**Hand-over after the visit: mine exploration robot, tracked and wheeled**

The customer is an integrator that surveys closed and active mines. It fits each robot out for one site with its own sensors and computers, and changes them between jobs. People can't go in until the drift has been mapped. It wants 20 robots a year.

**Getting about**
- Level haulage roads at 8 km/h, rough ground and stairs at 3 km/h.
- Stairs with 180 mm risers and 280 mm treads, loaded.
- Rails and loose stone 100 mm high, without the body grounding.
- Openings 800 mm wide. No higher than 850 mm while driving, no longer than 1,600 mm in any pose.
- Four people lift it into the cage: 100 kg at most, without payload.

**What it carries**
- 10 kg of site equipment, on top.
- A lidar, 103 mm across and 72 high, with a clear view round. It has a central 1/4-20 thread and two 4 mm locating holes 88.9 apart.
- Three depth cameras, 90 × 25 × 25, each with two M3 threads 45 apart, looking ahead, left and right.
- Two computers, 104 × 104 × 36, with M3 feet on a 60 mm square. Other sizes will follow.

**Power and safety**
- 24 V, one hour of mixed work. One person in gloves changes the battery underground with one hand tool.
- Emergency stop to ISO 13850, on the robot and by radio. The computers must stay on, or the map is lost.

**Surroundings**
- Dripping water, mud and stone dust, air up to 35 °C. The sites are ventilated; no explosion protection is asked for.

**Money**
- Selling price under €60,000, without the customer's sensors and computers. Tooling must pay for itself within 40 robots.

**Our side**
- We are a small-series machine builder with our own assembly and general machining. Suppliers cover castings, forgings, plastics and rubber moulding, sheet work, welding, printing, gears, extrusions, electronics and coatings.

## Design

**Fast on the road, long on the stairs**

The two speeds pull apart. A stair of 180 by 280 has its edges 333 mm apart, so whatever climbs it needs a long flat run. A long track at 8 km/h wears quickly and scrubs in every turn. Wheels alone would need a radius above 180 mm to face the riser, and they would still drop into each tread and pitch the mast. A fixed track resting on two edges at all times needs 666 mm of flat run, and has to drag all of it round each corner.

I choose four tyres and four short tracks on swinging arms, the flippers. Flippers down, the robot stands on its belts with the tyres 69 mm off the floor. Flippers up, it sinks onto its tyres. Each flipper has 348 mm between its idlers, more than the 333 mm pitch, so front and rear pairs each always hold a stair edge.

Tyre and track sprocket could have separate motors, but that adds four units of 1.3 kg and four drive channels. I put both on one shaft. The price is that the tyre's surface runs 147 / 100.6 = 1.46 times as fast as the belt's, so they scrub if soft ground touches both.

The width adds up from the middle: 130 hull, 7 gap, 62 belt, 23 gap, 116 tyre, or 676 mm in all. The longest pose is 2 × (180 to the pivot + 453 to the tip idler + 84 round it) = 1,434 mm.

**Two shafts through one pivot**

I budgeted 75 kg, but the pieces add up to about 84. I size with 84 plus 10 of payload: 94 kg, or 922 N.

If the motors sat in the flippers, their leads would cross a turning joint. All eight therefore stay in the hull, and the drive shaft runs through a hollow pivot shaft. No wire crosses a joint.

To lift the robot on four level flippers, each pivot needs 922 / 4 × 0.453 = 104 N m. A 150 W motor gives 0.42 N m × 26 × 0.83 × 32 × 0.43 = 125 N m through a planetary head and a worm stage, at 3.8 rpm. A planetary head on the pivot axis would stand where the drive shaft has to pass. The worm lets the motor lie along the floor. Two motors end to end leave 21 mm between them, with the pivots 360 mm apart. At 5 degrees of lead the worm only just locks, so the motor has a spring brake.

A flipper that strikes rock could break the worm wheel's teeth. Two steel cones grip the bronze wheel and slip at 8.1 kN × 2 × 0.11 × 28.8 mm / sin 15° = 198 N m, about 200. If friction in the grease falls to 0.08 they slip at 144, still above the motor's 125. The absolute encoder reads the pivot shaft itself, so a slip doesn't lose the angle.

On the stairs the slope pulls with 922 × 180 / 333 = 498 N, or 498 / 4 × 0.1006 = 12.5 N m a sprocket before belt losses. I estimate 27 N m for a turn on the spot, still to be tested. A flat motor with a 25:1 head and a 44 to 46 tooth pair gives 1.25 × 25 × 0.86 × 46 / 44 = 28 N m, and 60 for seconds. At 180 rpm the tyres make 10 km/h; on the belts the controller holds 4.

With the whole robot on one tyre, the drive shaft in 42CrMo4 bends most at the end of its 22 mm waist: 922 N × 144 mm × 88.5 / 111.5 / 1,045 mm³ = 101 MPa. A side push of 0.7 times that load at the tyre's foot adds about 70 %, which makes 172 MPa; the steel, quenched and tempered, yields above 650. The bearing in the pivot shaft's mouth then carries 3.0 kN of its static 6.5, the outer pivot bearing 3.8 of 11, and the small one at the shaft's inner end 2.0 of 2.6. In daily running a quarter of the shaft's stress, tripled by a keyway's notch, is 130 MPa, below a fatigue strength of about 300.

**Belts, arms and frames**

The peak pull is 60 / 0.1006, or about 600 N. An endless aramid ply 56 mm wide carries it, with natural rubber moulded round it. Lugs inside are driven by the sprocket, and a horn on each lug runs in the sprocket's groove. The mould's cost is spread over 160 belts for 40 robots.

Arm and flipper frame are milled from 7075. The frame slides in the arm on a tongue, and an M8 jack screw gives 25 mm of travel for fitting and tensioning the belt. The frame is alike on both faces, so one piece serves all four corners.

**Making twenty a year**

The price aim and the 40-robot limit decide the gear housings. They come in two hands, so a casting would need two patterns for 80 pieces each, and every bearing seat would still be milled. I mill them from 6061. The throated worm wheels are bought, as a cutter of our own wouldn't pay.

The hull is a bent 3 mm pan of 5052 with two milled 12 mm side plates standing in it, under a flat deck. The plates hold the pivots true; the pan ties them together and closes the box. Steel of that thickness would make the pan about three times as heavy, and four people have to lift it. Camera brackets, gear cases and nose cowl are printed in PA12, with no tool to pay for.

**A mast that the integrator can restack**

The lidar goes on top and reaches 745 mm above the floor. Below it, round shelves stand on four M4 rods with sawn tubes between them. A computer of another height needs four other tubes, and four other rods if the stack grows. A welded cage would fix the heights.

Battery and electronics lie in two sheet boxes behind the mast, on rubber mounts. The wiring plate sits on the upper one. Power hub and terminal box take up its middle, so the site equipment gets a carrier of its own above them, with M4 threads 30 mm apart. It stands on four pillars 55 mm high, as the hub is 46. A plug in the deck carries motor and logic supply, so the boxes lift off. A fan moves 15 m³/h through filters; about 60 W then warms the air by 12 K, to 47 °C with clean filters.

The battery slides in from behind onto a blind-mating socket. Four captive M4 screws hold its door, as loose ones would be lost in the mud, and it has a handle for a gloved hand.

Stop button and radio relay lie in one loop with the contactor's coil and the drives' torque-off inputs. Opening it sets all eight brakes, while the computers run on from their own fused supply.

**Assembly and service**

Each corner drive is built on the bench, then screwed to its side plate. The sides slide into the pan, the deck closes it, and a hatch with the boards comes up from below. Boxes and mast follow, then arms, sprockets, frames and belts, then wheels, each on one central screw. The battery goes in last.

**Check against the brief**

The cage's jacket, named below, isn't in the model that follows yet, and it holds up release.

- Speed: met by gearing, 10 km/h on tyres for the 8 asked and 4 on belts for the 3.
- Stairs: flat run (348 mm for 333) and torque (12.5 N m of 28) met; grip and tipping to be tested.
- Obstacles of 100 mm: met for the hull on its belts, with 126 mm under the hatch; the tyres hang at 69 and roll over what they meet. On tyres there are only 57, so it must go down on its belts first.
- Width 676 of 800 and length 1,434 of 1,600: met. Height 745 on the lower idlers, and 757 with the belts flat on the floor: met. Standing on its flipper tips it reaches 1,060, above the 850 allowed while driving. The controller must therefore block the drive motors, over obstacles too, whenever either pair of flippers points more than 20 degrees further down than on the lower idlers. At 20 degrees the lidar's top is at 453 × sin 30.9° + 84 + 529 = 846: met by only 4 mm, which 0.6 degrees use up, so the angle's error has to be worked out and taken off the 20 degrees.
- Mass: about 84 kg of the 100 allowed, met on paper and to be weighed with the jacket. Grips for the four people aren't in the model yet and must be added.
- Payload of 10 kg: place and fixing met by the carrier, 189 × 244 mm. Its middle lies 48 mm behind that of the rubber mounts, so the rear ones take 98 N × 177.5 / 260 = 67 N of the load. Equipment up to 70 mm high stays below the lidar's lowest beam; anything taller hides part of the view behind. Shocks are to be tested, and so is the radio's reach, as the aerial stands between mast and carrier. Raised belts pass the boxes' screw heads by about 4 mm, so the boxes' sway needs testing too.
- Sensors and the two computers: mounting met; other feet need new holes in a shelf. Flippers held upright on the road stand in the lidar's view, so they are carried lower. Raised 35 degrees, they hold the belts about 12 mm off the road and stay some 20 mm under its lowest beam: clear view met.
- One hour: 25.2 V × 30 Ah = 756 Wh. With the payload supply at its full 250 W, about 500 W is left on average. To be tested.
- Battery change: one key does it, and the screws stay in the door; work in gloves is to be tested.
- Stop: the loop covers both ways and keeps the computers on; conformity to ISO 13850 isn't shown, and the loop's performance level has to be worked out before the test.
- Water, dust and heat: to be tested for hull and boxes, and for the open wiring plate, whose power hub and terminal box are bought to IP65 because water drips on them; missed for the open cage, unless the units there are sealed themselves. The cage needs a lift-off jacket with camera windows, which must follow the stack's height; how that sheds the two computers' 90 W has to be worked out, and the depth cameras' sight through the windows tested.
- Price and tooling: not costed; both need a calculation against €60,000 and 40 robots before release. Milled housings, the common frame, bought worm wheels and printed covers serve them.

Some weak spots stay open. At 200 N m the worm wheel's flank pressure rises from an estimated 415 to 525 MPa, just over the 520 that the bronze bears, so the clutch must be set below 196 N m. An uneven share of 20 % uses up the flippers' lifting margin, so each one's load must be worked out from the centre of mass. Resetting a clutch means drawing that side out of the hull and taking the motor plate off, and a blown drive fuse means opening the hatch from below. That puts someone's arms under 84 kg, so two stands that carry the ends of the hull, each rated for 100 kg, must come with the robot, one more load to take underground; they aren't drawn yet. The flipper on that fuse is dead too, so four people lift the robot onto them. Only software keeps front and rear flippers apart beyond upright; wired limit switches must back it up.

design.py (build123d, millimetres) builds the pieces and their assembly, and ends with product, the parts list, where each made piece names the folder of its shop programs. Its other words: bodies: what moves as one, the first standing still; joins: how the copies of a body hold; joints: a tree, each at 0 in the pose drawn; couples: gears, screws, belts and cables; cables: drawn only; order: each copy with the way it comes from, and how far; show: about six seconds of the product at work; carries: the load of its use; yearly: how many are made in a year; spec: the ratings, loads, sizes and flows of such a product; drives: what moves each axis; tools: tool points with their payload; tolerances: datums, sizes and fits that matter, by piece. Part 1 of 4:

FILE: design.py
import math
from collections import defaultdict

from build123d import *


# ---------------------------------------------------------------- axes
# The nose points to -x. At each corner, a runs from the pivot toward the flipper's tip, b up, and v outward from the hull's middle.
PIVOT_X, PIVOT_Z, TRACK_V, TYRE_V = 180, 216, 168, 280
TIP, LOW = (445, -86), (100, -132)  # idlers, from the pivot
FLIPPER_RANGE = [-70, 120]  # from standing on the tips to 19 degrees past upright, where the controller keeps front and rear apart
CORNERS = {"front left": (-1, -1), "front right": (-1, 1), "rear left": (1, -1), "rear right": (1, 1)}
MAST_X = -128

# ---------------------------------------------------------------- threads and fits
PITCH = {3: 0.5, 4: 0.7, 5: 0.8, 6: 1, 8: 1.25}
CLEAR = {3: 3.4, 4: 4.5, 5: 5.5, 6: 6.6, 8: 9}
TAP_DRILL = {3: 2.5, 4: 3.3, 5: 4.2, 6: 5, 8: 6.8}
SINK = 2.24  # head of ISO 10642, times d
CLINCH = {3: (4.2, 6.3, 1.5), 4: (5.4, 7.9, 2), 5: (6.4, 8.7, 2)}  # press nuts: hole, body, height
SLIP, LEAD_IN = 0.03, 0.5  # taken off a shaft that slides into an H7 bore; chamfer
PIN_FIT, SEAT_FIT = 0.02, 0.01  # a hole is this much under size to grip a dowel or key, or a bearing's outer ring


def ring_of(radius, count, start=0, centre=(0, 0)):
    turns = [math.radians(start + 360 * k / count) for k in range(count)]
    return [(centre[0] + radius * math.cos(t), centre[1] + radius * math.sin(t)) for t in turns]


def grid(xs, ys):
    return [(x, y) for x in xs for y in ys]


def both(size, about=0):
    return (about - size, about + size)


# ---------------------------------------------------------------- hull
HULL_X, HULL_V, HULL_BOTTOM, HULL_TOP, HULL_SLOPE = 236, 130, 132, 287, 27  # the tail is as the nose
PAN_T, PAN_R, PAN_LIP_X = 3, 4, 184
SIDE_T, SIDE_POCKET = 12, (268, 125, 9, 12)  # pocket: length, height, depth, corner
SIDE_V, FLOOR_Z, SIDE_PLAY = HULL_V - SIDE_T, HULL_BOTTOM + PAN_T, 0.3
EDGE_V, EDGE_THREAD = HULL_V - SIDE_T / 2, 8
FLOOR_SCREWS_X, NOSE_SCREWS_Z = (-190, -95, 0, 95, 190), (180, 245)
GASKET_T, GASKET_SET, DECK_T, DECK_X = 1, 0.8, 3, HULL_X - HULL_SLOPE  # the gaskets are squeezed by a fifth
DECK_Z = HULL_TOP + GASKET_SET
DECK_TOP = DECK_Z + DECK_T
DECK_SCREWS_X, LIP_SCREWS = (-170, -102, -34, 34, 102, 170), grid(both(193), both(100))
LAMPS, LAMP_SCREW = grid(both(70), [208]), 15  # y, z on the nose
TETHER_Z, TETHER_D = 156, 16
NOSE_Z, NOSE_SLOT, COWL_SCREWS = 272, (62, 10), grid(both(40), [252])
FUSE_BOARD, FUSE_X, CHASSIS_BOARD, CHASSIS_X = (104, 96), -76, (90, 76), 80
FUSE_INLETS, FUSE_OUTLETS = {"plus": (38, 12), "minus": (43, -12), "logic": (43, -32)}, grid((-30, -3), both(38))
CHOPPER_OUTLET, RAIL_PLUG = (24, 38), (24, -38)
CHASSIS_PLUGS = {"supply": (-37, -13), "coil": (-35, 8), "rail": (-38, -23), "stop loop": (24, -21), "payload": (24, -31), "round lamps": (36, -20), "left lamp": (36, -7.5),
                 "right lamp": (36, 7.5), **{name: (14 * sx - 4, 31 * sy) for name, (sx, sy) in CORNERS.items()}}
BOARD_T, BOARD_INSET, STANDOFF_H = 1.6, 5, 14
HATCH, HATCH_HOLE, HATCH_TOP = (306, 146), (270, 110), HULL_BOTTOM - GASKET_SET
HATCH_T, HATCH_BEVEL = 5, 3  # the whole robot on one stone bends it by 54 MPa
HATCH_SCREWS = grid((-111, -37, 37, 111), both(64)) + grid(both(144), both(35))
BOARD_Z = HATCH_TOP - HATCH_T + STANDOFF_H
CONTACTOR_X, CONTACTOR_HOLES = 5, grid([0], both(30))
SERVO, SERVO_AT, SERVO_HOLES = (48, 80, 28), grid(both(25), [233]), grid(both(17), both(32))
SERVO_PLUGS = (both(12), (-24, 0, 24))
DECK_END, TAIL_T, TAIL_KNEE, TAIL_FOOT, TAIL_ANGLE = 310, 2, 194, 24, 25  # the deck runs on under the boxes, and a bracket carries its end
TAIL_WINDOW, TAIL_SCREWS, TAIL_TIES = (60, 190), grid(both(EDGE_V), NOSE_SCREWS_Z[:1]), grid([295], both(60))


def board_holes(size, x=0):
    return grid(both(size[0] / 2 - BOARD_INSET, x), both(size[1] / 2 - BOARD_INSET))


STANDOFFS = board_holes(FUSE_BOARD, FUSE_X) + board_holes(CHASSIS_BOARD, CHASSIS_X)

# ---------------------------------------------------------------- corner drive
CASE_A, CASE_TOP, CASE_BOTTOM, CASE_R, CASE_V = 47.5, 48, -80, 10, 31
CAVITY_D, SPIGOT_D, CASE_SHOULDER_D, WORM_RELIEF_D = 88, 84, 64, 27
CASE_STEP = (-48, 60)  # below this b, the housing begins at this v
CASE_SCREWS, CASE_DOWEL, CASE_THREAD = grid(both(38), [38]) + grid(both(22), [-70]), (0, -70), 13
PLATE_SCREWS, PLATE_DOWEL, PLATE_THREAD = grid(both(38), both(38)), (27, -42), 13
PLATE_V, PLATE_SPIGOT, PLATE_EAR, PLATE_BORE, PLATE_SHAFT_HOLE, PLATE_COUNTERBORE = 21, 9, 48, 54, 33, (10, 5.5)
PLATE_HALF, PLATE_R = 50, 15
GEAR_CASE_T, GEAR_CASE_LAP, GEAR_CASE_STOP, GEAR_CASE_PLAY = 2, 5, 1, 0.2  # wall; how far it laps over each motor plate, and how far its shoulder stands in
B6910, B6809, B6808, B6805, B6005, B7202, B6001 = (50, 72, 12), (45, 58, 7), (40, 52, 7), (25, 37, 7), (25, 47, 12), (15, 35, 11), (12, 28, 8)
PIVOT_SEAL, SHAFT_SEAL = (55, 68, 8), (32, 47, 7)  # DIN 3760
INNER_V, OUTER_V, SHAFT_BEARING_V = 33, 108, 130  # where the 6809, the 6910 and the 6005 begin
WORM_SHIM = (25, 35, 0.5)  # DIN 988; chosen to take the play out of the worm's bearings
RING_V, FLANGE_V, ARM_V, CHEEK_T = 50, 131, 141, 8
ENCODER_V, ENCODER_D, ENCODER_SCREW = 45.5, 10, 13
PIVOT_D, PIVOT_BORE, PIVOT_FLATS, PIVOT_THREAD_V, FLANGE_D, PILOT_D = 49.95, 40, 46, 71, 83, 56
ARM_SCREWS, ARM_DOWELS = ring_of(35, 6), ring_of(35, 2, 90)
ARM_DOWEL_HOLE, DOWEL_POSITION = 6 + SLIP, 0.02  # the dowels are pressed into the flange, and the arm slides over them; the zone of each hole in both pieces
PIVOT_SHAFT = [(PIVOT_BORE, INNER_V), (45, INNER_V), (45, RING_V), (PIVOT_D, RING_V), (PIVOT_D, OUTER_V), (50, OUTER_V), (50, OUTER_V + 12), (55, OUTER_V + 12), (55, FLANGE_V),
               (FLANGE_D, FLANGE_V), (FLANGE_D, ARM_V), (PILOT_D - SLIP, ARM_V), (PILOT_D - SLIP, ARM_V + CHEEK_T), (B6005[1] - SEAT_FIT, ARM_V + CHEEK_T),
               (B6005[1] - SEAT_FIT, SHAFT_BEARING_V), (PIVOT_BORE, SHAFT_BEARING_V)]
SHAFT_D, SHAFT_ENDS, SHAFT_THREAD = 25, (8.5, 264), 17
SHAFT_WAIST = [(28, PLATE_V + 12), (22, PLATE_V + 24), (22, SHAFT_BEARING_V - 17), (28, SHAFT_BEARING_V - 5)]
DRIVE_SHAFT = [(0, SHAFT_ENDS[0]), (SHAFT_D - SLIP, SHAFT_ENDS[0]), (SHAFT_D - SLIP, PLATE_V), (SHAFT_D, PLATE_V), (SHAFT_D, PLATE_V + 7), (28, PLATE_V + 7), *SHAFT_WAIST,
               (28, SHAFT_BEARING_V), (SHAFT_D, SHAFT_BEARING_V), (SHAFT_D, SHAFT_BEARING_V + 12), (SHAFT_D - SLIP, SHAFT_BEARING_V + 12), (SHAFT_D - SLIP, SHAFT_ENDS[1]), (0, SHAFT_ENDS[1])]
KEY_W, KEY_H, KEY_SEAT, KEY_TOP = 8, 7, 8.5, 15.8  # DIN 6885 for a 25 mm shaft; floor and roof from the axis
KEYS = {"Gear key": (14.5, 12), "Sprocket key": (173, 32), "Hub key": (229, 50)}  # middle, length
SLEEVE_V = SHAFT_BEARING_V + 12
SLEEVE = [(SHAFT_D, 0), (32, 0), (32, 8), (SHAFT_D, 8)]
WASHER_D, WASHER_T = 34, 6
END_WASHER = [(CLEAR[8], 0), (WASHER_D, 0), (WASHER_D, WASHER_T), (8 * SINK, WASHER_T), (CLEAR[8], WASHER_T - (8 * SINK - CLEAR[8]) / 2)]

# spur pair, 25:1 gearhead before it; at the peak of 60 N m the teeth bend by 140 MPa
SPUR_M, SPUR_Z, PINION_Z, SPUR_V, SPUR_W, SPUR_PLAY = 2, 46, 44, 2, 12, 0.12
MOTOR_ANGLE, MOTOR_D, MOTOR_PILOT, MOTOR_SHAFT, MOTOR_KEY = 170, 80, 50, 22, (6, 13.8)  # DIN 6885 for a 22 mm shaft
MOTOR_SOCKET = (49, 39)  # its face from the axis, and its middle from the flange
MOTOR_AT = ring_of(SPUR_M * (SPUR_Z + PINION_Z) / 2, 1, MOTOR_ANGLE)[0]
MOTOR_PCD, PINION_TURN = 68, MOTOR_ANGLE + 180 + 180 / PINION_Z
MOTOR_SCREWS = ring_of(MOTOR_PCD / 2, 4, 45, MOTOR_AT)
GEAR_HOLES, GEAR_HOLE_D = ring_of(28.5, 9, 20), 15


def gear_blank(teeth, bore, spare=0):
    """Its hub bears on a shoulder, and the end washer lies in its recess."""
    tip = SPUR_M * (teeth + 2) + spare
    return [(WASHER_D + 1, SPUR_V), (tip, SPUR_V), (tip, SPUR_V + SPUR_W), (40, SPUR_V + SPUR_W), (40, PLATE_V - 1.5), (28.6, PLATE_V - 1.5), (28.6, PLATE_V), (bore, PLATE_V),
            (bore, SPUR_V + WASHER_T), (WASHER_D + 1, SPUR_V + WASHER_T)]


# worm stage and slip clutch, 26:1 gearhead before it
WORM_M, WHEEL_Z, WORM_D, WHEEL_W, WORM_PLAY = 2.5, 32, 28, 20, 0.3
WORM_ANGLE = math.degrees(math.asin(WORM_M / WORM_D))
WORM_LEAD = math.pi * WORM_M / math.cos(math.radians(WORM_ANGLE))
WHEEL_D = WHEEL_Z * WORM_LEAD / math.pi
TANG_W, TANG_PLAY = 6, 0.1  # the motor comes with its tang, so the play goes into the worm's slot, which stays as hardened
WORM_B, WORM_HALF, WORM_SHOULDER, WORM_END, WORM_SLOT = -(WHEEL_D + WORM_D) / 2, 20, 31, 42, (TANG_W + TANG_PLAY, 10)
WORM_BLANK = [(0, -WORM_END), (15, -WORM_END), (15, -WORM_SHOULDER), (20, -WORM_SHOULDER), (20, -WORM_HALF), (WORM_D + 2 * WORM_M, -WORM_HALF), (WORM_D + 2 * WORM_M, WORM_HALF),
              (20, WORM_HALF), (20, WORM_SHOULDER), (15, WORM_SHOULDER), (15, WORM_END), (0, WORM_END)]
# The wheel is throated, and meets the worm along lines: 415 MPa at 125 N m by ISO/TR 14521, of 520 that CuSn12Ni bears.
WHEEL_OUTSIDE, THROAT_R = 86.5, WORM_D / 2 - WORM_M
# Two steel cones grip the wheel, and run in its grease. The nut sets them: 8.1 kN x 2 cones x 0.11 x 28.8 mm / sin 15 = 200 N m, and still 144 at a friction of 0.08.
CONE_D, CONE_ANGLE, CONE_ENDS, CLUTCH_END, SPRING, SPRING_H, NUT_H = 60, 15, (1, 12), 18.5, (50.4, 70, 2.5), 2.9, 11


def on_cone(z):
    """Diameter and z, from the wheel's middle."""
    return (CONE_D + 2 * (abs(z) - WHEEL_W / 2) * math.tan(math.radians(CONE_ANGLE)), z)


CLUTCH_D = on_cone(CONE_ENDS[1])[0]
CLUTCH_BLANK = [(44, CONE_ENDS[0]), *map(on_cone, CONE_ENDS), (CLUTCH_D, CLUTCH_END - 1), (56, CLUTCH_END - 1), (56, CLUTCH_END), (44, CLUTCH_END)]
WHEEL_BLANK = [on_cone(-WHEEL_W / 2), (WHEEL_OUTSIDE, -WHEEL_W / 2), (WHEEL_OUTSIDE, WHEEL_W / 2), on_cone(WHEEL_W / 2), on_cone(0)]
WORM_V = OUTER_V - CLUTCH_END
WORM_MOTOR_HOLES, WORM_MOTOR_THREAD = grid(both(20), both(20)), 11

# ---------------------------------------------------------------- belt, sprocket and idlers
IDLER_R, BELT_W, BELT_T, CLEATS, SPROCKET_Z, SPROCKET_R = 68, 62, 4, 47, 20, 98.6
CLEAT = ((24, BELT_W - 2), (12, 48), 12)  # foot, top, height
CLEAT_NOTCH = (4, 1)  # width, depth
LUG = (24, 4, 18, 26)  # foot, tip, height, width; it is driven at its foot, and its tip rolls in clear of the sprocket's teeth
GUIDE = ((29, 9), (22, 6), 12)  # foot, tip and height of the horn on each lug, which runs in the sprocket's groove
CORD = (56, 1)  # aramid, 600 N a mm of width: the peak pull of 600 N stretches it by 0.06 %
CORD_PIN_D = 1.5  # the mould's pins hold the cord by its edges at every second cleat
SPROCKET_V, SPROCKET_HALF, SPROCKET_GROOVE = SLEEVE_V + 8, 13, (10, 150)
CHEEK_V = 2 * TRACK_V - ARM_V - CHEEK_T  # the outer cheek
HUB_V = CHEEK_V + B6808[2] + 0.1
SPROCKET_BLANK = [(SHAFT_D, SPROCKET_V), (43, SPROCKET_V), (43, TRACK_V - SPROCKET_HALF), (2 * SPROCKET_R, TRACK_V - SPROCKET_HALF), (2 * SPROCKET_R, TRACK_V + SPROCKET_HALF),
                  (43, TRACK_V + SPROCKET_HALF), (43, CHEEK_V), (40, CHEEK_V), (40, HUB_V), (SHAFT_D, HUB_V)]
SPROCKET_GAP, SPROCKET_DISH, SPROCKET_HOLES, SPROCKET_HOLE_D = (83, 6, 24), (43, 142, 21), ring_of(46, 6, 30), 36
FRAME_HALF, DISC_FACE, DISC_FLOOR = 10, 32, 24
DISC_HUB = FRAME_HALF + 1.5
DISC_BLANK = [(12, DISC_HUB), (17, DISC_HUB), (17, 15), (2 * IDLER_R, 15), (2 * IDLER_R, DISC_FACE), (127, DISC_FACE), (123, DISC_FACE - 2), (24, DISC_FACE - 2), (24, DISC_FLOOR),
              (CLEAR[6], DISC_FLOOR), (CLEAR[6], DISC_FLOOR - 3), (12, DISC_FLOOR - 3)]
DISC_DISH, DISC_HOLES, DISC_HOLE_D = (30, 130, 15, 27), ring_of(44, 6), 32  # dish: inside, outside, from, to
AXLE_END, AXLE_THREAD = DISC_FLOOR - 3.5, 12
AXLE = [(0, -AXLE_END), (12 - SLIP, -AXLE_END), (12 - SLIP, -DISC_HUB), (12, -DISC_HUB), (12, 8 - DISC_HUB), (16, 8 - DISC_HUB), (16, DISC_HUB - 8), (12, DISC_HUB - 8), (12, DISC_HUB),
        (12 - SLIP, DISC_HUB), (12 - SLIP, AXLE_END), (0, AXLE_END)]

# ---------------------------------------------------------------- arm and flipper frame
SLIDE_B, BLOCK_HALF, BLOCK_A, STEP_A, BLOCK_END, ARM_R = -40, 20, 102, 121, 168, 46  # the lower idler runs 4 clear of the block
ARM_SLOT, ARM_SLOT_A = (26, 6, 2), 114
CHANNEL_A, CHANNEL_W, CORNER_R, ARM_THREAD = 124, 22, 4.5, 14
CHEEK_SCREWS, CLAMP_SCREWS = grid([111.5], both(10, SLIDE_B)), grid((128, 145, 162), both(15.5, SLIDE_B))
CLAMP_PLATE, CLAMP_PAD, CLAMP_A, CLAMP_GAP = (46, 40, 6), (38, 20), 145, 0.2
TONGUE_A, HEAD_A, HEAD_END, HEAD_TOP, HEAD_BOTTOM = 134, 182, 230, -19, -62
BEAM_L, BEAM_ANGLE = math.dist(TIP, LOW), math.degrees(math.atan2(TIP[1] - LOW[1], TIP[0] - LOW[0]))
BEAM_TOP, BEAM_BOTTOM, BOSS_R, WEB_HALF = -19, -44, 22, 5.5
STRUT_FOOT, STRUT_TOP, LIP_W = (120, 198), ((198, -66), (HEAD_END, -68)), 8  # the foot along the beam
JACK_BORE, JACK_BORE_A, JACK_THREAD = 14, 209, 20  # the M8 jack screw gives 10 mm of slack and 15 of stretch
KNOB_A, GAUGE_A, GAUGE, EYE = 203, 209, (20, 14, 27), (215, -26)
STRIP, STRIP_SCREWS, STRIP_THREAD, STRIP_RAMP = (300, 16, 5), (-125, 0, 125), 9, (15, 3.5)


def on_beam(along, up):
    """A point of the flipper, from the lower idler along the line to the tip idler."""
    c, s = math.cos(math.radians(BEAM_ANGLE)), math.sin(math.radians(BEAM_ANGLE))
    return (LOW[0] + along * c - up * s, LOW[1] + along * s + up * c)


# ---------------------------------------------------------------- wheel
TYRE_R, BEAD_D, BEAD_HALF, TYRE_LUGS, RIM_T, HUB_D = 147, 101.6, 34, 10, 4, 44  # a 4 inch rim
RIM_SCREWS, VALVE_R, VALVE_WINDOW = ring_of(31, 5), 36, ((-42, 0), 20, RIM_T + 0.5)
RIM = [(HUB_D, 0), (BEAD_D, 0), (BEAD_D, BEAD_HALF), (112, BEAD_HALF), (112, BEAD_HALF + 4), (104, BEAD_HALF + 4), (96, BEAD_HALF + 2), (96, RIM_T), (HUB_D, RIM_T)]
HUB_FLOOR, HUB_END = SHAFT_ENDS[1] + 0.5, 312
HUB = [(SHAFT_D, HUB_V), (42, HUB_V), (42, TYRE_V - RIM_T - 10), (78, TYRE_V - RIM_T - 10), (78, TYRE_V - RIM_T), (HUB_D - 0.1, TYRE_V - RIM_T), (HUB_D - 0.1, HUB_END), (36, HUB_END),
       (36, HUB_FLOOR), (SHAFT_D, HUB_FLOOR)]
TYRE_WALL = [(57, BEAD_HALF), (68, 48), (92, 58), (116, 49), (129, 27), (133, 0)]  # radius, half width
TYRE_LUG = [(-3, 0, TYRE_R, 129), (14, 6, 146.5, 128), (32, 12, 144.5, 123), (46, 16, 141, 116), (55, 18, 136, 106)]  # across, degrees round, top, root

# ---------------------------------------------------------------- turret, dock and mast
TURRET_R, TURRET_H, TURRET_BACK, TURRET_WALL, TURRET_ROOF, MAST_HOLE = 98, 35, 100, 5, 7, 50
TURRET_SCREWS, TURRET_THREAD, PEDESTAL_THREAD = [p for start in (60, 120) for p in ring_of(89, 2, start)], 11, 9
DECK_HOLE, DECK_HOLE_D = (MAST_X + 72, -50), 40  # beside the gear case
DECK_LEADS = {"tether": (-12, 5), "camera": (-6, 3.5), "round lamps": (0, 4), "payload": (6, 4), "stop loop": (12, 3)}  # y and size of each lead
DOCK_HOLE, DOCK_HOLE_D, DOCK_LEADS = (-9.5, 0), 24, {"chopper": (0, 6)}
CHOPPER, CHOPPER_Z, CHOPPER_HOLES = (176, 56, 24), 72, grid(both(82), both(20))
POWER_AT, POWER_D, POWER_SHELL, POWER_HOOD = (36, 0), 24, (20, 16), (22, 30, 32)  # the connector between battery box and hull
DOCK_X, DOCK, DOCK_WALL, DOCK_CHAMFER, DOCK_SHEET = MAST_X + TURRET_BACK, (33, 204, 110), 10, 9, 2
DOCK_SCREWS, DOCK_FLANGE, DOCK_SIDE_SCREWS = grid([DOCK_X + 12], both(97)), 20, (36, 46, 56, 66, 76)
DOCK_FRONT, DOCK_EDGE, DOCK_SIDE_THREAD, DOCK_PLATE_HALF = 4, 1.5, 7, DOCK[1] / 2 + DOCK_SHEET + SIDE_PLAY
DOCK_FOOT_HOLES = [(x - DOCK_X, y) for x, y in DOCK_SCREWS]
PEDESTAL_Z, PEDESTAL_H, PEDESTAL_SCREWS = DECK_TOP + TURRET_H, 117, ring_of(90.5, 6, 30)
PEDESTAL = [(166, 0), (191, 0), (191, 10), (172, 10), (172, PEDESTAL_H), (148, PEDESTAL_H), (148, PEDESTAL_H - 16), (166, PEDESTAL_H - 16)]
RODS, SHELF_R, SHELF_T, POST = ring_of(80, 4, 45), 90, 4, (7, 1)
POSTS = {"Foot post": 10, "Short post": 18, "Middle post": 41, "Long post": 55}
STOREYS = ["Foot post", "Short post", "Middle post", "Long post", "Middle post"]
LEVELS = [PEDESTAL_Z + PEDESTAL_H + sum(POSTS[p] for p in STOREYS[:k + 1]) + k * SHELF_T for k in range(5)]  # undersides of four shelves and the sensor plate
SHELF_HOLES, SHELF_SLOT = grid(both(30), both(30)), (68, 44, 16)
COMPUTER, LIDAR_BOX, IMU, IMU_HOLES = (104, 104, 36), (80, 80, 32), (36, 36, 14), [(-13, -13), (13, 13)]
CAMERA, CAMERA_R, CAMERA_Z, CAMERA_HOLES, CAMERA_TURNS = (90, 25, 25), 72, 15, 22.5, (90, 180, 270)  # RealSense D435: two M3 holes 45 apart
BRACKET, BRACKET_SCREWS = (13, 62, 27), grid([CAMERA_R - 6.5], both(10))
LIDAR_POSTS, LIDAR_PLATE_R, LIDAR_R, LIDAR_BANDS, LIDAR_PINS = ring_of(57, 4, 45), 64, 51.5, (20, 59, 72), ring_of(44.45, 2, 90)  # VLP-16: 1/4-20 and two pins 88.9 apart
LIDAR_SCREW_L, LIDAR_WASHER = 11.1, (6.6, 12, 0.7)
DIAMOND_D, DIAMOND_LAND, DIAMOND_ANGLE = 3.9, 1, 60  # the head of the second pin, which takes up 0.16 either way in the distance of the holes
PIN_SHANKS = (4, 3)  # that head stands on the plate, so the lidar traps it
LIDAR_PLATE_Z = LEVELS[4] + SHELF_T + POSTS["Middle post"]

# ---------------------------------------------------------------- boxes
BOX_X, BOX, BOX_T, BOX_R, BOX_RIM, MOUNT_H = 165, (310, 260, 73), 1.5, 1.5, 14, 6
BOX_Z = (DECK_TOP + MOUNT_H, DECK_TOP + 2 * MOUNT_H + BOX[2])
FOAM_T, FOAM_SET, FOAM_BAND = 3, 2, 8  # the boxes' gaskets are squeezed by a third
COVER = (BOX[0] - 2 * (BOX_T + BOX_R), BOX[1] - 2 * (BOX_T + BOX_R), BOX[2] - BOX_T - FOAM_SET)
MOUNTS, MOUNT_D, MOUNT_DISC, MOUNT_STUD = grid(both(130), both(112)), 16, 1, 8  # from the box's middle, round the stack's centre of mass
CORNER_POST, POST_CHAMFER, POST_Z, TAB = (12, 12, COVER[2] - BOX_T), 1, BOX_T + FOAM_SET, (18, 10, 1.5)
POST_X, POST_Y = (side / 2 - BOX_T - CORNER_POST[0] / 2 for side in COVER[:2])
CLASP, CLASP_SCREWS, CLASP_Z = (30, 16, 1.5), both(7), 9
POST_SCREWS_Z = (CLASP_Z, BOX[2] - CLASP_Z)
BLOCK_X, BLOCK_Z, BLOCK_HOLES = -77, 25, grid(both(17), both(7))
MARKER, MARKER_AT = (52, 36, 0.5), (122, 50)
PLATE_MOUNTS, TOP_PLATE_END, TOP_PLATE_V = grid((-30, 129), both(114)), 307, 122
CARRIER, PILLAR = (189, 244), (8, 55, 12)  # length and width; flats, height and stud
CARRIER_X, CARRIER_Z = TOP_PLATE_END - CARRIER[0] / 2, LEVELS[0] + SHELF_T + PILLAR[1]
CARRIER_MOUNTS, CARRIER_THREADS = [(BOX_X + x - CARRIER_X, y) for x, y in PLATE_MOUNTS], grid(range(-75, 76, 30), range(-90, 91, 30))
CARRIER_DRAINS, CARRIER_DRAIN_D = grid(range(-60, 61, 30), range(-75, 76, 30)), 20
PORT_D, PORT_Z, RISER, LID_PORT, STOP_D = 16, 40, (-130, -70), (-125, 60), 22  # cable ports and the stop button
TOP_PORT, TOP_PORT_D = (BOX_X - MAST_X + LID_PORT[0], LID_PORT[1]), 30  # in the top plate, over the lid's port
RISER_D, RISER_LEADS = 20, {"payload": (0, 5)}
LID_D, LID_LEADS = 24, {"stop loop": (-7.5, 3), "supply": (-3, 4), "network": (2.5, 5), "aerial": (7.5, 3)}
FAN, LOUVRE_T, VENT_D, VENT_HOLES, VENT_Z, FAN_Y, EXIT_X = (50, 50, 20), 6, 44, grid(both(20), both(20)), 41, -70, -90
AERIAL_AT, AERIAL_FOOT, AERIAL, AERIAL_HOLES = (92, 62), (36, 10), (20, 50), grid(both(13), [0])
BATTERY, BATTERY_PLUG, BATTERY_SOCKET, BATTERY_PLAY = (240, 180, 61), (14, 46, 14), (20, 60, 50), 1
POLES, POLE_D, POLE_DEPTH = grid((-15, -5, 5, 15), [PORT_Z - BOX_T]), 6, 10  # the pins that enter the pack's plug: payload, minus, motors, logic
POWER_LEADS = {"plus": (15, 6), "minus": (23, 6), "logic": (30, 2.5)}  # height over the tray's floor, and size
BATTERY_X, SOCKET_X = (COVER[0] - BATTERY[0]) / 2, COVER[0] / 2 - BATTERY[0] - BATTERY_PLAY - BATTERY_SOCKET[0] / 2
DOOR, DOOR_SCREWS, BATTERY_HOLES, BATTERY_PORTS = (236, 70, 2), grid(both(107), (26, 56)), grid(both(60), (14, 50)), grid(both(30), [32])  # y, z
DOOR_BUSH = (10, 6)  # of each captive screw: size and height outside the door
HANDLE, BATTERY_BOSS = (16, 42, 10, 6), 10  # width, height, bar and foot of the handle on the upper two screws
RAIL, RAIL_HOLES, RAIL_RAMP = (220, 12, 8), grid(both(90), [0]), (15, 3)
FLOOR_RAILS, ROOF_RAILS = grid([BATTERY_X], both((BATTERY[1] + RAIL[1] + BATTERY_PLAY) / 2)), grid([BATTERY_X], both(60))
BOX_UNITS = {"Converter": ((110, 70, 32), (-50, -68)), "Network switch": ((100, 70, 26), (-50, 80)), "Mesh radio": ((100, 66, 28), (66, 80)), "Vision computer": ((104, 90, 42), (66, -72))}
TOP_UNITS = {"Power hub": ((70, 70, 46), (152, 0)), "Terminal box": ((60, 60, 46), (45, -10))}
UNITS, SOCKET, SOCKET_PITCH = {**BOX_UNITS, **TOP_UNITS}, (14, 10, 5), 17


def sockets(way, z, *names):
    """A row on the face that looks that way: each one's way, its place along the face, and its height."""
    return {name: (way, SOCKET_PITCH * (k - (len(names) - 1) / 2), z) for k, name in enumerate(names)}


SOCKETS = {  # in the box they all face an aisle of 64 mm or more
    "Converter": sockets((0, 1), 14, "input", "supply", "switch", "radio", "fan", "vision"), "Vision computer": sockets((0, 1), 14, "power", "network"),
    "Network switch": sockets((0, -1), 14, "network", "power", "vision", "radio"), "Mesh radio": sockets((0, -1), 14, "network", "power", "aerial", "relay"),
    "Power hub": {**sockets((0, -1), 12, 0, 1, 2, 3), **sockets((0, -1), 30, "tether", "computer"), **sockets((-1, 0), 23, "network")},
    "Terminal box": {**sockets((-1, 0), 23, "lower computer", "upper computer", "lidar"), **sockets((0, 1), 23, "supply")}}


def socket_face(name, which):
    """The middle of a socket's mouth, from the middle of the unit's foot."""
    (length, width, _), ((dx, dy), along, z) = UNITS[name][0], SOCKETS[name][which]
    return Plane((dx * (length / 2 + SOCKET[2]) + abs(dy) * along, dy * (width / 2 + SOCKET[2]) + abs(dx) * along, z), (-dy, dx, 0), (dx, dy, 0))


def unit_holes(size, at=(0, 0)):
    """Two tapped feet, at opposite corners."""
    return [(at[0] + s * (size[0] / 2 - 8), at[1] + s * (size[1] / 2 - 8)) for s in (-1, 1)]


# ================================================================ features
def broken(profile, size=LEAD_IN):
    """A turned profile of (diameter, z) as (radius, z), with a chamfer on each square outside corner."""
    points, out = [Vector(d / 2, z) for d, z in profile], []
    for before, p, after in zip(points[-1:] + points, points, points[1:] + points[:1]):
        a, b = p - before, after - p
        if p.X > 0 and min(a.length, b.length) > 2.5 * size and a.normalized().cross(b.normalized()).Z > 0.99:
            out += [p - a.normalized() * size, p + b.normalized() * size]
        else:
            out.append(p)
    return [(p.X, p.Y) for p in out]


def half_section(profile, chamfer_size=LEAD_IN):
    with BuildSketch(Plane.XZ) as s:
        Polygon(*(broken(profile, chamfer_size) if chamfer_size else [(d / 2, z) for d, z in profile]), align=None)
    return s.sketch


def level(z, up=1):
    """The plane at z with the piece's own x and y; up=-1 looks at it from below, so that y changes sign."""
    return Plane((0, 0, z), (1, 0, 0), (0, 0, up))


def below(points):
    return [(x, -y) for x, y in points]


def holes(face, points, d, depth):
    with Locations(face):
        with Locations(*points):
            Cylinder(d / 2, depth, align=(Align.CENTER, Align.CENTER, Align.MAX), mode=Mode.SUBTRACT)


def tapped(face, points, m, depth):
    """Blind threads, drilled three pitches deeper."""
    holes(face, points, m, depth)
    holes(face, points, TAP_DRILL[m], depth + 3 * PITCH[m])


def sunk(face, points, d, mouth, depth):
    """Holes with a 90 degree mouth: a countersink, or the lead-in of a seat."""
    holes(face, points, d, depth)
    with Locations(face):
        with Locations(*points):
            Cone(d / 2, mouth / 2, (mouth - d) / 2, align=(Align.CENTER, Align.CENTER, Align.MAX), mode=Mode.SUBTRACT)


def seat(face, d, depth, at=(0, 0)):
    sunk(face, [at], d, d + 2 * LEAD_IN, depth)


def rod(d, z0, z1, at=(0, 0), mode=Mode.ADD):
    with Locations((*at, z0)):
        Cylinder(d / 2, z1 - z0, align=(Align.CENTER, Align.CENTER, Align.MIN), mode=mode)


def block(xs, ys, zs, mode=Mode.ADD):
    with Locations((min(xs), min(ys), min(zs))):
        Box(*(abs(v[1] - v[0]) for v in (xs, ys, zs)), align=Align.MIN, mode=mode)


def keyway(width, top, z0, z1):
    block((0, top), both(width / 2), (z0, z1), Mode.SUBTRACT)


def round_corners(sketch, radius, points):
    fillet([v for v in sketch.vertices() if any(math.dist((v.X, v.Y), p) < 0.01 for p in points)], radius)


def rounded_outline(corners):
    """A face through (x, y, radius) corners."""
    with BuildSketch() as s:
        Polygon(*[c[:2] for c in corners], align=None)
        for radius in {c[2] for c in corners} - {0}:
            round_corners(s, radius, [c[:2] for c in corners if c[2] == radius])
    return s.sketch


def ramped_side(size, ramp):
    """The side of a strip that lies on z = 0, with a ramp (length, drop) at each end."""
    half = [(size[0] / 2, 0), (size[0] / 2, size[2] - ramp[1]), (size[0] / 2 - ramp[0], size[2])]
    return half + [(-x, z) for x, z in half[::-1]]


def wrap(wheels):
    """The tangents round circles (centre, radius) that are given anticlockwise: the angle at which each is left."""
    return [math.atan2(q[1] - p[1], q[0] - p[0]) - math.acos((r - s) / math.dist(p, q)) for (p, r), (q, s) in zip(wheels, wheels[1:] + wheels[:1])]


def wrapped(wheels):
    """The face that a band encloses round such circles; a radius of 0 is a corner."""
    leave = wrap(wheels)
    on = lambda k, t: (wheels[k][0][0] + wheels[k][1] * math.cos(t), wheels[k][0][1] + wheels[k][1] * math.sin(t))
    with BuildSketch() as s:
        with BuildLine():
            for k, t in enumerate(leave):
                if wheels[k][1]:
                    ThreePointArc(on(k, leave[k - 1]), on(k, leave[k - 1] + (t - leave[k - 1]) % math.tau / 2), on(k, t))
                Line(on(k, t), on((k + 1) % len(wheels), t))
        make_face()
    return s.sketch


def bent_section(path, thickness, radius):
    """The section of a bent sheet. path: the corners of its outside, turning left."""
    points = [Vector(*p) for p in path]
    lefts = [(b - a).normalized().rotate(Axis.Z, 90) for a, b in zip(points, points[1:])]
    shifts = [lefts[0], *((a + b) / (1 + a.dot(b)) for a, b in zip(lefts, lefts[1:])), lefts[-1]]
    inside = [p + s * thickness for p, s in zip(points, shifts)]
    side = lambda line, r: [(p.X, p.Y, r if 0 < k < len(line) - 1 else 0) for k, p in enumerate(line)]
    return rounded_outline(side(points, radius + thickness) + side(inside, radius)[::-1])


def gear_outline(module, teeth, play, helix=0):
    """Involute teeth of 20 degrees, one of them on +x."""
    slant = math.cos(math.radians(helix))
    pitch, pressure = module * teeth / slant / 2, math.atan(math.tan(math.radians(20)) / slant)
    base, root, tip = pitch * math.cos(pressure), pitch - 1.25 * module, pitch + module
    involute = lambda r: math.tan(t := math.acos(min(base / r, 1))) - t
    half = lambda r: math.pi / teeth / 2 - play / pitch / 2 + involute(pitch) - involute(r)
    at = lambda r, t: (r * math.cos(t), r * math.sin(t))
    start = max(base, root)
    radii = [start + (tip - start) * f for f in (0, 0.1, 0.3, 0.55, 0.8, 1)]
    edges = []
    for middle in (math.tau * k / teeth for k in range(teeth)):
        for side in (-1, 1):
            edges.append(Edge.make_spline([Vector(*at(r, middle + side * half(r))) for r in radii]))
            if start > root:
                edges.append(Edge.make_line(at(root, middle + side * half(root)), at(start, middle + side * half(start))))
        edges.append(Edge.make_three_point_arc(*(at(tip, middle + f * half(tip)) for f in (-1, 0, 1))))
        edges.append(Edge.make_three_point_arc(*(at(root, middle + t) for t in (half(root), math.pi / teeth, math.tau / teeth - half(root)))))
    return Face(Wire.combine(edges)[0])


def handed(part):
    """The twin for the other two corners."""
    with BuildPart() as p:
        add(part)
        mirror(about=Plane.XZ, mode=Mode.REPLACE)
    return p.part


# ================================================================ hull
PAN_PATH = [(-PAN_LIP_X, HULL_TOP), (-DECK_X, HULL_TOP), (-HULL_X, HULL_TOP - HULL_SLOPE), (-HULL_X, HULL_BOTTOM)]
PAN_PATH += [(-x, z) for x, z in PAN_PATH[::-1]]
NOSE, TAIL = Plane((-HULL_X, 0, 0), (0, -1, 0), (-1, 0, 0)), Plane((HULL_X, 0, 0), (0, 1, 0), (1, 0, 0))
SLOPE = Plane((HULL_SLOPE / 2 - HULL_X, 0, HULL_TOP - HULL_SLOPE / 2), (0, -1, 0), (-1, 0, 1))
NOSE_THREADS = [(y, z + s) for y, z in LAMPS for s in both(LAMP_SCREW)] + COWL_SCREWS
FLOOR_HOLES, CONTACTOR_SCREWS = grid(FLOOR_SCREWS_X, both(EDGE_V)), [(CONTACTOR_X + x, y) for x, y in CONTACTOR_HOLES]
DECK_SCREWS = grid(DECK_SCREWS_X, both(EDGE_V)) + LIP_SCREWS
SERVO_SCREWS = [(x + dx, z + dz) for x, z in SERVO_AT for dx, dz in SERVO_HOLES]


def at_both_pivots(points):
    return [(s * (PIVOT_X + a), PIVOT_Z + b) for s in (-1, 1) for a, b in points]


def make_hull_pan():
    """Floor, nose and tail in one bent sheet. The sealant that beds the side plates and the cowl on it is left out"""
    with BuildPart() as p:
        extrude(Plane.XZ * bent_section(PAN_PATH, PAN_T, PAN_R), amount=HULL_V, both=True)
        holes(level(FLOOR_Z), FLOOR_HOLES, CLEAR[4], PAN_T)
        holes(level(FLOOR_Z), HATCH_SCREWS, CLINCH[4][0], PAN_T)
        with BuildSketch(level(FLOOR_Z)):
            RectangleRounded(*HATCH_HOLE, 6)
        extrude(amount=-PAN_T, mode=Mode.SUBTRACT)
        holes(level(HULL_TOP), LIP_SCREWS, CLINCH[4][0], PAN_T)
        for end in (NOSE, TAIL):
            holes(end, grid(both(EDGE_V), NOSE_SCREWS_Z), CLEAR[4], PAN_T)
        holes(NOSE, NOSE_THREADS, 3, PAN_T)
        holes(NOSE, [(0, TETHER_Z)], TETHER_D + 0.3, PAN_T)
        with BuildSketch(SLOPE):
            SlotOverall(*NOSE_SLOT)
        extrude(amount=-PAN_T, mode=Mode.SUBTRACT)
    return p.part


def make_hatch():
    """A bevelled skid with sunk screws. It carries both boards and the contactor, and is let down from below to change a fuse"""
    with BuildPart() as p:
        with BuildSketch():
            RectangleRounded(*HATCH, 20)
        extrude(amount=HATCH_T)
        chamfer(p.edges().group_by(Axis.Z)[0], HATCH_BEVEL)
        sunk(level(0, -1), HATCH_SCREWS + CONTACTOR_SCREWS, CLEAR[4], 4 * SINK, HATCH_T)
        holes(level(HATCH_T), STANDOFFS, CLINCH[3][0], HATCH_T)
    return p.part


def make_hatch_gasket():
    with BuildPart() as p:
        with BuildSketch():
            RectangleRounded(*HATCH, 20)
            RectangleRounded(*HATCH_HOLE, 6, mode=Mode.SUBTRACT)
        extrude(amount=GASKET_T)
        holes(level(GASKET_T), HATCH_SCREWS, CLEAR[4], GASKET_T)
    return p.part


def side_edges():
    """The faces of a side plate that the pan and the deck are screwed to, with their holes."""
    end, middle = HULL_X - PAN_T - SIDE_PLAY, SIDE_T / 2
    return [(Plane((0, FLOOR_Z, middle), (1, 0, 0), (0, -1, 0)), grid(FLOOR_SCREWS_X, [0])), (Plane((0, HULL_TOP, middle), (1, 0, 0), (0, 1, 0)), grid(DECK_SCREWS_X, [0])),
            *((Plane((s * end, 0, middle), (0, 1, 0), (s, 0, 0)), grid(NOSE_SCREWS_Z, [0])) for s in (-1, 1))]


STEP_X = PAN_LIP_X - SIDE_PLAY


def make_side_plate():
    """Drawn flat: x along the hull, y up, z outward. Its square steps meet the ends of the pan's lips."""
    inset = PAN_T + SIDE_PLAY
    end, top, drop = HULL_X - inset, HULL_TOP - inset, inset * math.tan(math.radians(22.5))
    half = [(end, FLOOR_Z, PAN_R + 1), (end, HULL_TOP - HULL_SLOPE - drop, PAN_R + 1), (DECK_X - drop, top, PAN_R + 1), (STEP_X, top, 0), (STEP_X, HULL_TOP, 0)]
    with BuildPart() as p:
        extrude(rounded_outline(half + [(-x, z, r) for x, z, r in half[::-1]]), amount=SIDE_T)
        with BuildSketch():
            with Locations((0, (FLOOR_Z + HULL_TOP) / 2)):
                RectangleRounded(*SIDE_POCKET[:2], SIDE_POCKET[3])
        extrude(amount=SIDE_POCKET[2], mode=Mode.SUBTRACT)
        for pivot in below(at_both_pivots([(0, 0)])):
            seat(level(0, -1), SPIGOT_D, SIDE_T, pivot)
        sunk(level(SIDE_T), at_both_pivots(CASE_SCREWS), CLEAR[6], 6 * SINK, SIDE_T)
        holes(level(SIDE_T), at_both_pivots([CASE_DOWEL]), 6, SIDE_T)
        holes(level(SIDE_T), SERVO_SCREWS, CLEAR[4], SIDE_T)
        for face, points in side_edges():
            tapped(face, points, 4, EDGE_THREAD)
    return p.part


def make_deck_gasket():
    with BuildPart() as p:
        with BuildSketch():
            RectangleRounded(2 * DECK_X - 6, 2 * HULL_V, 3)
            RectangleRounded(2 * PAN_LIP_X, 2 * SIDE_V, 5, mode=Mode.SUBTRACT)
        extrude(amount=GASKET_T)
        holes(level(GASKET_T), DECK_SCREWS, CLEAR[4], GASKET_T)
    return p.part


FRONT_MOUNTS, REAR_MOUNTS = ([(BOX_X + x, y) for x, y in MOUNTS if x * s > 0] for s in (-1, 1))


def make_deck():
    with BuildPart() as p:
        with BuildSketch():
            with Locations((-DECK_X, 0)):
                RectangleRounded(DECK_X + DECK_END, 2 * HULL_V, 3, align=(Align.MIN, Align.CENTER))
        extrude(amount=DECK_T)
        holes(level(DECK_T), [DECK_HOLE], DECK_HOLE_D, DECK_T)
        holes(level(DECK_T), [DOCK_HOLE], DOCK_HOLE_D, DECK_T)
        holes(level(DECK_T), [POWER_AT], POWER_D + 0.3, DECK_T)
        holes(level(DECK_T), DECK_SCREWS + TAIL_TIES, CLEAR[4], DECK_T)
        holes(level(DECK_T), [(MAST_X + x, y) for x, y in TURRET_SCREWS] + DOCK_SCREWS + REAR_MOUNTS, CLEAR[5], DECK_T)
        holes(level(DECK_T), FRONT_MOUNTS, CLINCH[5][0], DECK_T)
    return p.part


TAIL_PLACE = Pos(HULL_X, 0, TAIL_KNEE) * Rot(0, TAIL_ANGLE - 90, 0) * Rot(180, 0, 0)
TAIL_REACH = (DECK_Z - TAIL_KNEE) * math.tan(math.radians(TAIL_ANGLE))
TAIL_PATH = [(TAIL_PLACE.inverse() * Pos(x, 0, z)).position for x, z in ((HULL_X, TAIL_KNEE - TAIL_FOOT), (HULL_X, TAIL_KNEE), (HULL_X + TAIL_REACH, DECK_Z), (DECK_END, DECK_Z))]
TAIL_PATH = [(p.X, p.Z) for p in TAIL_PATH]


def make_tail_bracket():
    """Two struts from the tail up to the boxes' rear mounts; drawn with the struts flat"""
    foot, flange = (Plane(TAIL_PLACE.inverse() * Location(face)) for face in (TAIL.offset(TAIL_T), level(DECK_Z)))
    with BuildPart() as p:
        extrude(Plane.XZ * bent_section(TAIL_PATH, TAIL_T, TAIL_T), amount=HULL_V, both=True)
        with BuildSketch():
            with Locations((TAIL_PATH[2][0] / 2, 0)):
                RectangleRounded(*TAIL_WINDOW, 10)
        extrude(amount=TAIL_T, mode=Mode.SUBTRACT)
        holes(foot, TAIL_SCREWS, CLEAR[4], TAIL_T)
        holes(flange, TAIL_TIES, CLINCH[4][0], TAIL_T)
        holes(flange, REAR_MOUNTS, CLINCH[5][0], TAIL_T)
    return p.part


def bare_board(size):
    with BuildPart() as p:
        with BuildSketch():
            RectangleRounded(*size, 2)
        extrude(amount=BOARD_T)
        holes(level(BOARD_T), board_holes(size), 3.2, BOARD_T)
    return p.part


def make_fuse_board():
    """One fused outlet for each servo drive, and one for the brake chopper."""
    return bare_board(FUSE_BOARD)


def make_chassis_board():
    """Microcontroller, CAN bus, lamp switch, precharge, and the driver of the contactor's coil."""
    return bare_board(CHASSIS_BOARD)


# ================================================================ corner drive
WORM_FACE = Plane((-CASE_A, WORM_B, WORM_V), (0, 1, 0), (-1, 0, 0))
CASE_ROOF = Plane((0, CASE_TOP, ENCODER_V), (1, 0, 0), (0, 1, 0))


def make_gear_housing_a():
    """Holds the pivot's outer bearing and seal, the worm and the clutch; its spigot sits in the side plate."""
    with BuildPart() as p:
        with BuildSketch(level(CASE_V)):
            with Locations((0, (CASE_TOP + CASE_BOTTOM) / 2)):
                Rectangle(2 * CASE_A, CASE_TOP - CASE_BOTTOM)
            fillet(vertices().group_by(Axis.Y)[-1], CASE_R)
            fillet(vertices().group_by(Axis.Y)[0], 3)  # clears the pan's bend
        extrude(amount=SIDE_V - CASE_V)
        revolve(half_section([(0, SIDE_V), (SPIGOT_D - SLIP, SIDE_V), (SPIGOT_D - SLIP, HULL_V - LEAD_IN), (SPIGOT_D - SLIP - 2 * LEAD_IN, HULL_V), (0, HULL_V)], 0), Axis.Z)
        seat(level(CASE_V, -1), CAVITY_D, OUTER_V - CASE_V)
        holes(level(OUTER_V, -1), [(0, 0)], B6910[1] - SEAT_FIT, B6910[2])
        seat(level(HULL_V), PIVOT_SEAL[1], PIVOT_SEAL[2])
        holes(level(HULL_V), [(0, 0)], CASE_SHOULDER_D, SIDE_T)
        block(both(CASE_A), (CASE_BOTTOM, CASE_STEP[0]), (CASE_V, CASE_STEP[1]), Mode.SUBTRACT)
        seat(WORM_FACE, B7202[1], CASE_A + WORM_END)
        holes(WORM_FACE, [(0, 0)], WORM_RELIEF_D, CASE_A + WORM_END + 1.5)
        tapped(WORM_FACE, WORM_MOTOR_HOLES, 5, WORM_MOTOR_THREAD)
        tapped(level(SIDE_V), CASE_SCREWS, 6, CASE_THREAD)
        holes(level(SIDE_V), [CASE_DOWEL], 6 - PIN_FIT, 10)
        tapped(level(CASE_V, -1), below(PLATE_SCREWS), 5, PLATE_THREAD)
        holes(level(CASE_V, -1), below([PLATE_DOWEL]), 4 - PIN_FIT, 8)
        holes(CASE_ROOF, [(0, 0)], ENCODER_D, 8)
        holes(CASE_ROOF, grid(both(ENCODER_SCREW), [0]), 3, 9)
    return p.part


def make_gear_housing_b():
    return handed(make_gear_housing_a())


def plate_outline(out=0):
    a, r = PLATE_HALF - PLATE_R, PLATE_R + out
    return wrapped([((a, -a), r), ((a, a), r), (MOTOR_AT, PLATE_EAR + out), ((-a, -a), r)])


def make_motor_plate_a():
    """Closes the housing, and holds both shafts of the spur pair in one piece. Its outline is the gear case's spigot."""
    top, outline = CASE_V + PLATE_SPIGOT, plate_outline()
    with BuildPart() as p:
        extrude(level(PLATE_V) * outline, amount=CASE_V - PLATE_V)
        revolve(half_section([(0, CASE_V), (CAVITY_D - SLIP, CASE_V), (CAVITY_D - SLIP, top - LEAD_IN), (CAVITY_D - SLIP - 2 * LEAD_IN, top), (0, top)], 0), Axis.Z)
        seat(level(top), B6809[1] - SEAT_FIT, B6809[2])
        holes(level(top), [(0, 0)], PLATE_BORE, B6809[2] + 2)
        holes(level(top), [(0, 0)], PLATE_SHAFT_HOLE, top - PLATE_V)
        seat(level(PLATE_V, -1), B6805[1] - SEAT_FIT, B6805[2])
        seat(level(CASE_V), MOTOR_PILOT, CASE_V - PLATE_V, MOTOR_AT)
        holes(level(CASE_V), PLATE_SCREWS + MOTOR_SCREWS, CLEAR[5], CASE_V - PLATE_V)
        holes(level(PLATE_V, -1), below(PLATE_SCREWS + MOTOR_SCREWS), *PLATE_COUNTERBORE)
        holes(level(CASE_V), [PLATE_DOWEL], 4, CASE_V - PLATE_V)
    return p.part


def make_motor_plate_b():
    return handed(make_motor_plate_a())


def make_gear_case():
    """Laps over the left and the right motor plate, and shuts both spur pairs in with their grease"""
    outside, socket, inside = (plate_outline(out) for out in (GEAR_CASE_PLAY + GEAR_CASE_T, GEAR_CASE_PLAY, -GEAR_CASE_STOP))
    half, shoulder = PLATE_V + GEAR_CASE_LAP, PLATE_V - GEAR_CASE_PLAY
    with BuildPart() as p:
        extrude(outside, amount=half, both=True)
        extrude(inside, amount=half, both=True, mode=Mode.SUBTRACT)
        for z in (-half, shoulder):
            extrude(level(z) * socket, amount=half - shoulder, dir=(0, 0, 1), mode=Mode.SUBTRACT)
        ends = p.faces().sort_by(Axis.Z)
        chamfer([e for face in (ends[0], ends[-1]) for e in face.inner_wires()[0].edges()], LEAD_IN)
    return p.part

def make_pivot_shaft():
    """Hollow; M50 x 1.5 for the KM10 nut, and two flats that the clutch plates drive."""
    with BuildPart() as p:
        revolve(half_section(PIVOT_SHAFT), Axis.Z)
        for s in (-1, 1):
            block(both(15), (s * PIVOT_FLATS / 2, s * 30), (RING_V, OUTER_V), Mode.SUBTRACT)
        holes(level(ARM_V), ARM_SCREWS, 6, ARM_V - FLANGE_V)
        holes(level(ARM_V), ARM_DOWELS, 6 - PIN_FIT, ARM_V - FLANGE_V)
    return p.part


KEYWAYS = [(middle, length + KEY_W * (name == "Gear key")) for name, (middle, length) in KEYS.items()]  # the gear's key has square ends


def make_drive_shaft():
    with BuildPart() as p:
        revolve(half_section(DRIVE_SHAFT), Axis.Z)
        for middle, length in KEYWAYS:
            with BuildSketch(Plane((KEY_SEAT, 0, middle), (0, 0, 1), (1, 0, 0))):
                SlotOverall(length, KEY_W - PIN_FIT)
            extrude(amount=KEY_H, mode=Mode.SUBTRACT)
        tapped(level(SHAFT_ENDS[0], -1), [(0, 0)], 8, SHAFT_THREAD)
        tapped(level(SHAFT_ENDS[1]), [(0, 0)], 8, SHAFT_THREAD)
    return p.part


def turned(profile, chamfer_size=LEAD_IN):
    with BuildPart() as p:
        revolve(half_section(profile, chamfer_size), Axis.Z)
    return p.part


def make_seal_sleeve():
    return turned(SLEEVE)


def make_end_washer():
    return turned(END_WASHER, 0.3)


def spur_gear(teeth, bore, key):
    with BuildPart() as p:
        extrude(gear_outline(SPUR_M, teeth, SPUR_PLAY), amount=PLATE_V, dir=(0, 0, 1))
        revolve(half_section(gear_blank(teeth, bore, 1)), Axis.Z, mode=Mode.INTERSECT)
        keyway(*key, SPUR_V, PLATE_V)
        holes(level(SPUR_V + SPUR_W), GEAR_HOLES, GEAR_HOLE_D, SPUR_W)
    return p.part


def make_spur_wheel():
    return spur_gear(SPUR_Z, SHAFT_D, (KEY_W, KEY_TOP))


def make_pinion():
    return spur_gear(PINION_Z, MOTOR_SHAFT, MOTOR_KEY)


WORM_ROOT = WORM_D / 2 - 1.25 * WORM_M
WORM_GAP = WORM_LEAD / 2 - 2.5 * WORM_M * math.tan(math.radians(20))  # the groove's width at its root


def make_worm():
    """One start, right hand. At 5 degrees of lead it only just locks; the motor's brake keeps the flipper from creeping."""
    depth = 2.25 * WORM_M + 0.5
    mouth = WORM_GAP / 2 + depth * math.tan(math.radians(20))
    with BuildPart() as groove:
        with BuildSketch(Plane.XZ):
            Polygon((WORM_ROOT, -WORM_GAP / 2), (WORM_ROOT + depth, -mouth), (WORM_ROOT + depth, mouth), (WORM_ROOT, WORM_GAP / 2), align=None)
        sweep(path=Edge.make_helix(WORM_LEAD, WORM_LEAD, WORM_D / 2), is_frenet=True)
    with BuildPart() as p:
        revolve(half_section(WORM_BLANK), Axis.Z, revolution_arc=360)
        for k in range(-3, 3):
            add(groove.part.moved(Pos(0, 0, k * WORM_LEAD)), mode=Mode.SUBTRACT)
        block(both(10), both(WORM_SLOT[0] / 2), (WORM_END - WORM_SLOT[1], WORM_END), Mode.SUBTRACT)
    return p.part


def wheel_gap(z):
    """The gap that the worm's thread rolls out of the wheel, in the plane z from its middle."""
    slope, advance, pitch_r = math.tan(math.radians(20)), WORM_LEAD / math.tau, WHEEL_D / 2

    def rolled(y, side, on_flank=True):
        """Of the thread's point that lies y from the worm's axis, toward the wheel."""
        r, h = math.hypot(y, z), -WORM_B - y
        x = side * (WORM_LEAD / 4 + WORM_PLAY / 2 - slope * (r - WORM_D / 2)) + advance * math.atan2(z, y)
        lean = side * slope * y / r + advance * z / r ** 2
        t = (h - pitch_r) / lean * on_flank
        return Vector(*ring_of(math.hypot(t, h), 1, math.degrees((x + t) / pitch_r - math.atan2(t, h)))[0], z)

    tip, root = (math.sqrt((WORM_D / 2 + WORM_M * depth) ** 2 - z ** 2) for depth in (1, 1.25))
    mouth = -WORM_B - WHEEL_OUTSIDE / 2 - 0.2
    flanks = [[rolled(tip + (mouth - tip) * k / 4, side) for k in range(5)] for side in (-1, 1)]
    floor = [flanks[0][0], rolled(root, -1, False), rolled(root, 1, False), flanks[1][0]]
    edges = [*map(Edge.make_spline, flanks), *map(Edge.make_line, floor, floor[1:]), Edge.make_line(flanks[0][-1], flanks[1][-1])]
    return Face(Wire(edges))


def make_worm_wheel():
    """Bought with throated teeth, and bored to order for the clutch's two cones."""
    with BuildPart() as gap:
        loft([wheel_gap((WHEEL_W + 1) * k / 6) for k in range(-3, 4)])
    with BuildPart() as p:
        revolve(half_section(WHEEL_BLANK, 0), Axis.Z)
        Torus(-WORM_B, THROAT_R, mode=Mode.SUBTRACT)
        with PolarLocations(0, WHEEL_Z, 180 / WHEEL_Z):
            add(gap.part, mode=Mode.SUBTRACT)
    return p.part


def make_clutch_plate():
    """A cone with a boss; drawn from the worm wheel's middle."""
    with BuildPart() as p:
        revolve(half_section(CLUTCH_BLANK), Axis.Z)
        with BuildSketch():
            Circle(25)
            Rectangle(60, PIVOT_FLATS + 0.06, mode=Mode.INTERSECT)
        extrude(amount=CLUTCH_END, mode=Mode.SUBTRACT)
    return p.part


# ================================================================ flipper
def cheek_outline(end):
    bottom, top = both(BLOCK_HALF, SLIDE_B)
    with BuildSketch() as s:
        Circle(ARM_R)
        Polygon((0, -30), (BLOCK_A - 20, bottom + 4), (BLOCK_A, bottom), (end, bottom), (end, top), (BLOCK_A, top), (0, 5), align=None)
        fillet([v for v in s.vertices() if abs(math.hypot(v.X, v.Y) - ARM_R) < 0.01 and v.X > 0 and abs(v.Y) > 1], 16)
    return s.sketch


def make_arm_a():
    """Inner cheek and slide block in one; the frame's tongue lies in its channel."""
    top = CHEEK_V + CHEEK_T
    with BuildPart() as p:
        extrude(level(ARM_V) * cheek_outline(BLOCK_END), amount=CHEEK_T)
        block((BLOCK_A, BLOCK_END), both(BLOCK_HALF, SLIDE_B), (ARM_V, CHEEK_V))
        block((STEP_A, BLOCK_END), both(BLOCK_HALF, SLIDE_B), (CHEEK_V, top))
        with BuildSketch(level(TRACK_V - FRAME_HALF)):
            with Locations((CHANNEL_A, SLIDE_B)):
                RectangleRounded(60, CHANNEL_W, CORNER_R, align=(Align.MIN, Align.CENTER))
        extrude(amount=top, mode=Mode.SUBTRACT)
        with BuildSketch(level(ARM_V)):
            with Locations((ARM_SLOT_A, SLIDE_B)):
                SlotOverall(*ARM_SLOT[:2], rotation=90)
        extrude(amount=ARM_SLOT[2], mode=Mode.SUBTRACT)
        seat(level(ARM_V, -1), PILOT_D, CHEEK_T)
        holes(level(ARM_V + CHEEK_T), ARM_SCREWS, CLEAR[6], CHEEK_T)
        holes(level(ARM_V + CHEEK_T), ARM_DOWELS, ARM_DOWEL_HOLE, CHEEK_T)
        tapped(level(CHEEK_V), CHEEK_SCREWS, 6, ARM_THREAD)
        tapped(level(top), CLAMP_SCREWS, 4, ARM_THREAD)
    return p.part


def make_arm_b():
    return handed(make_arm_a())
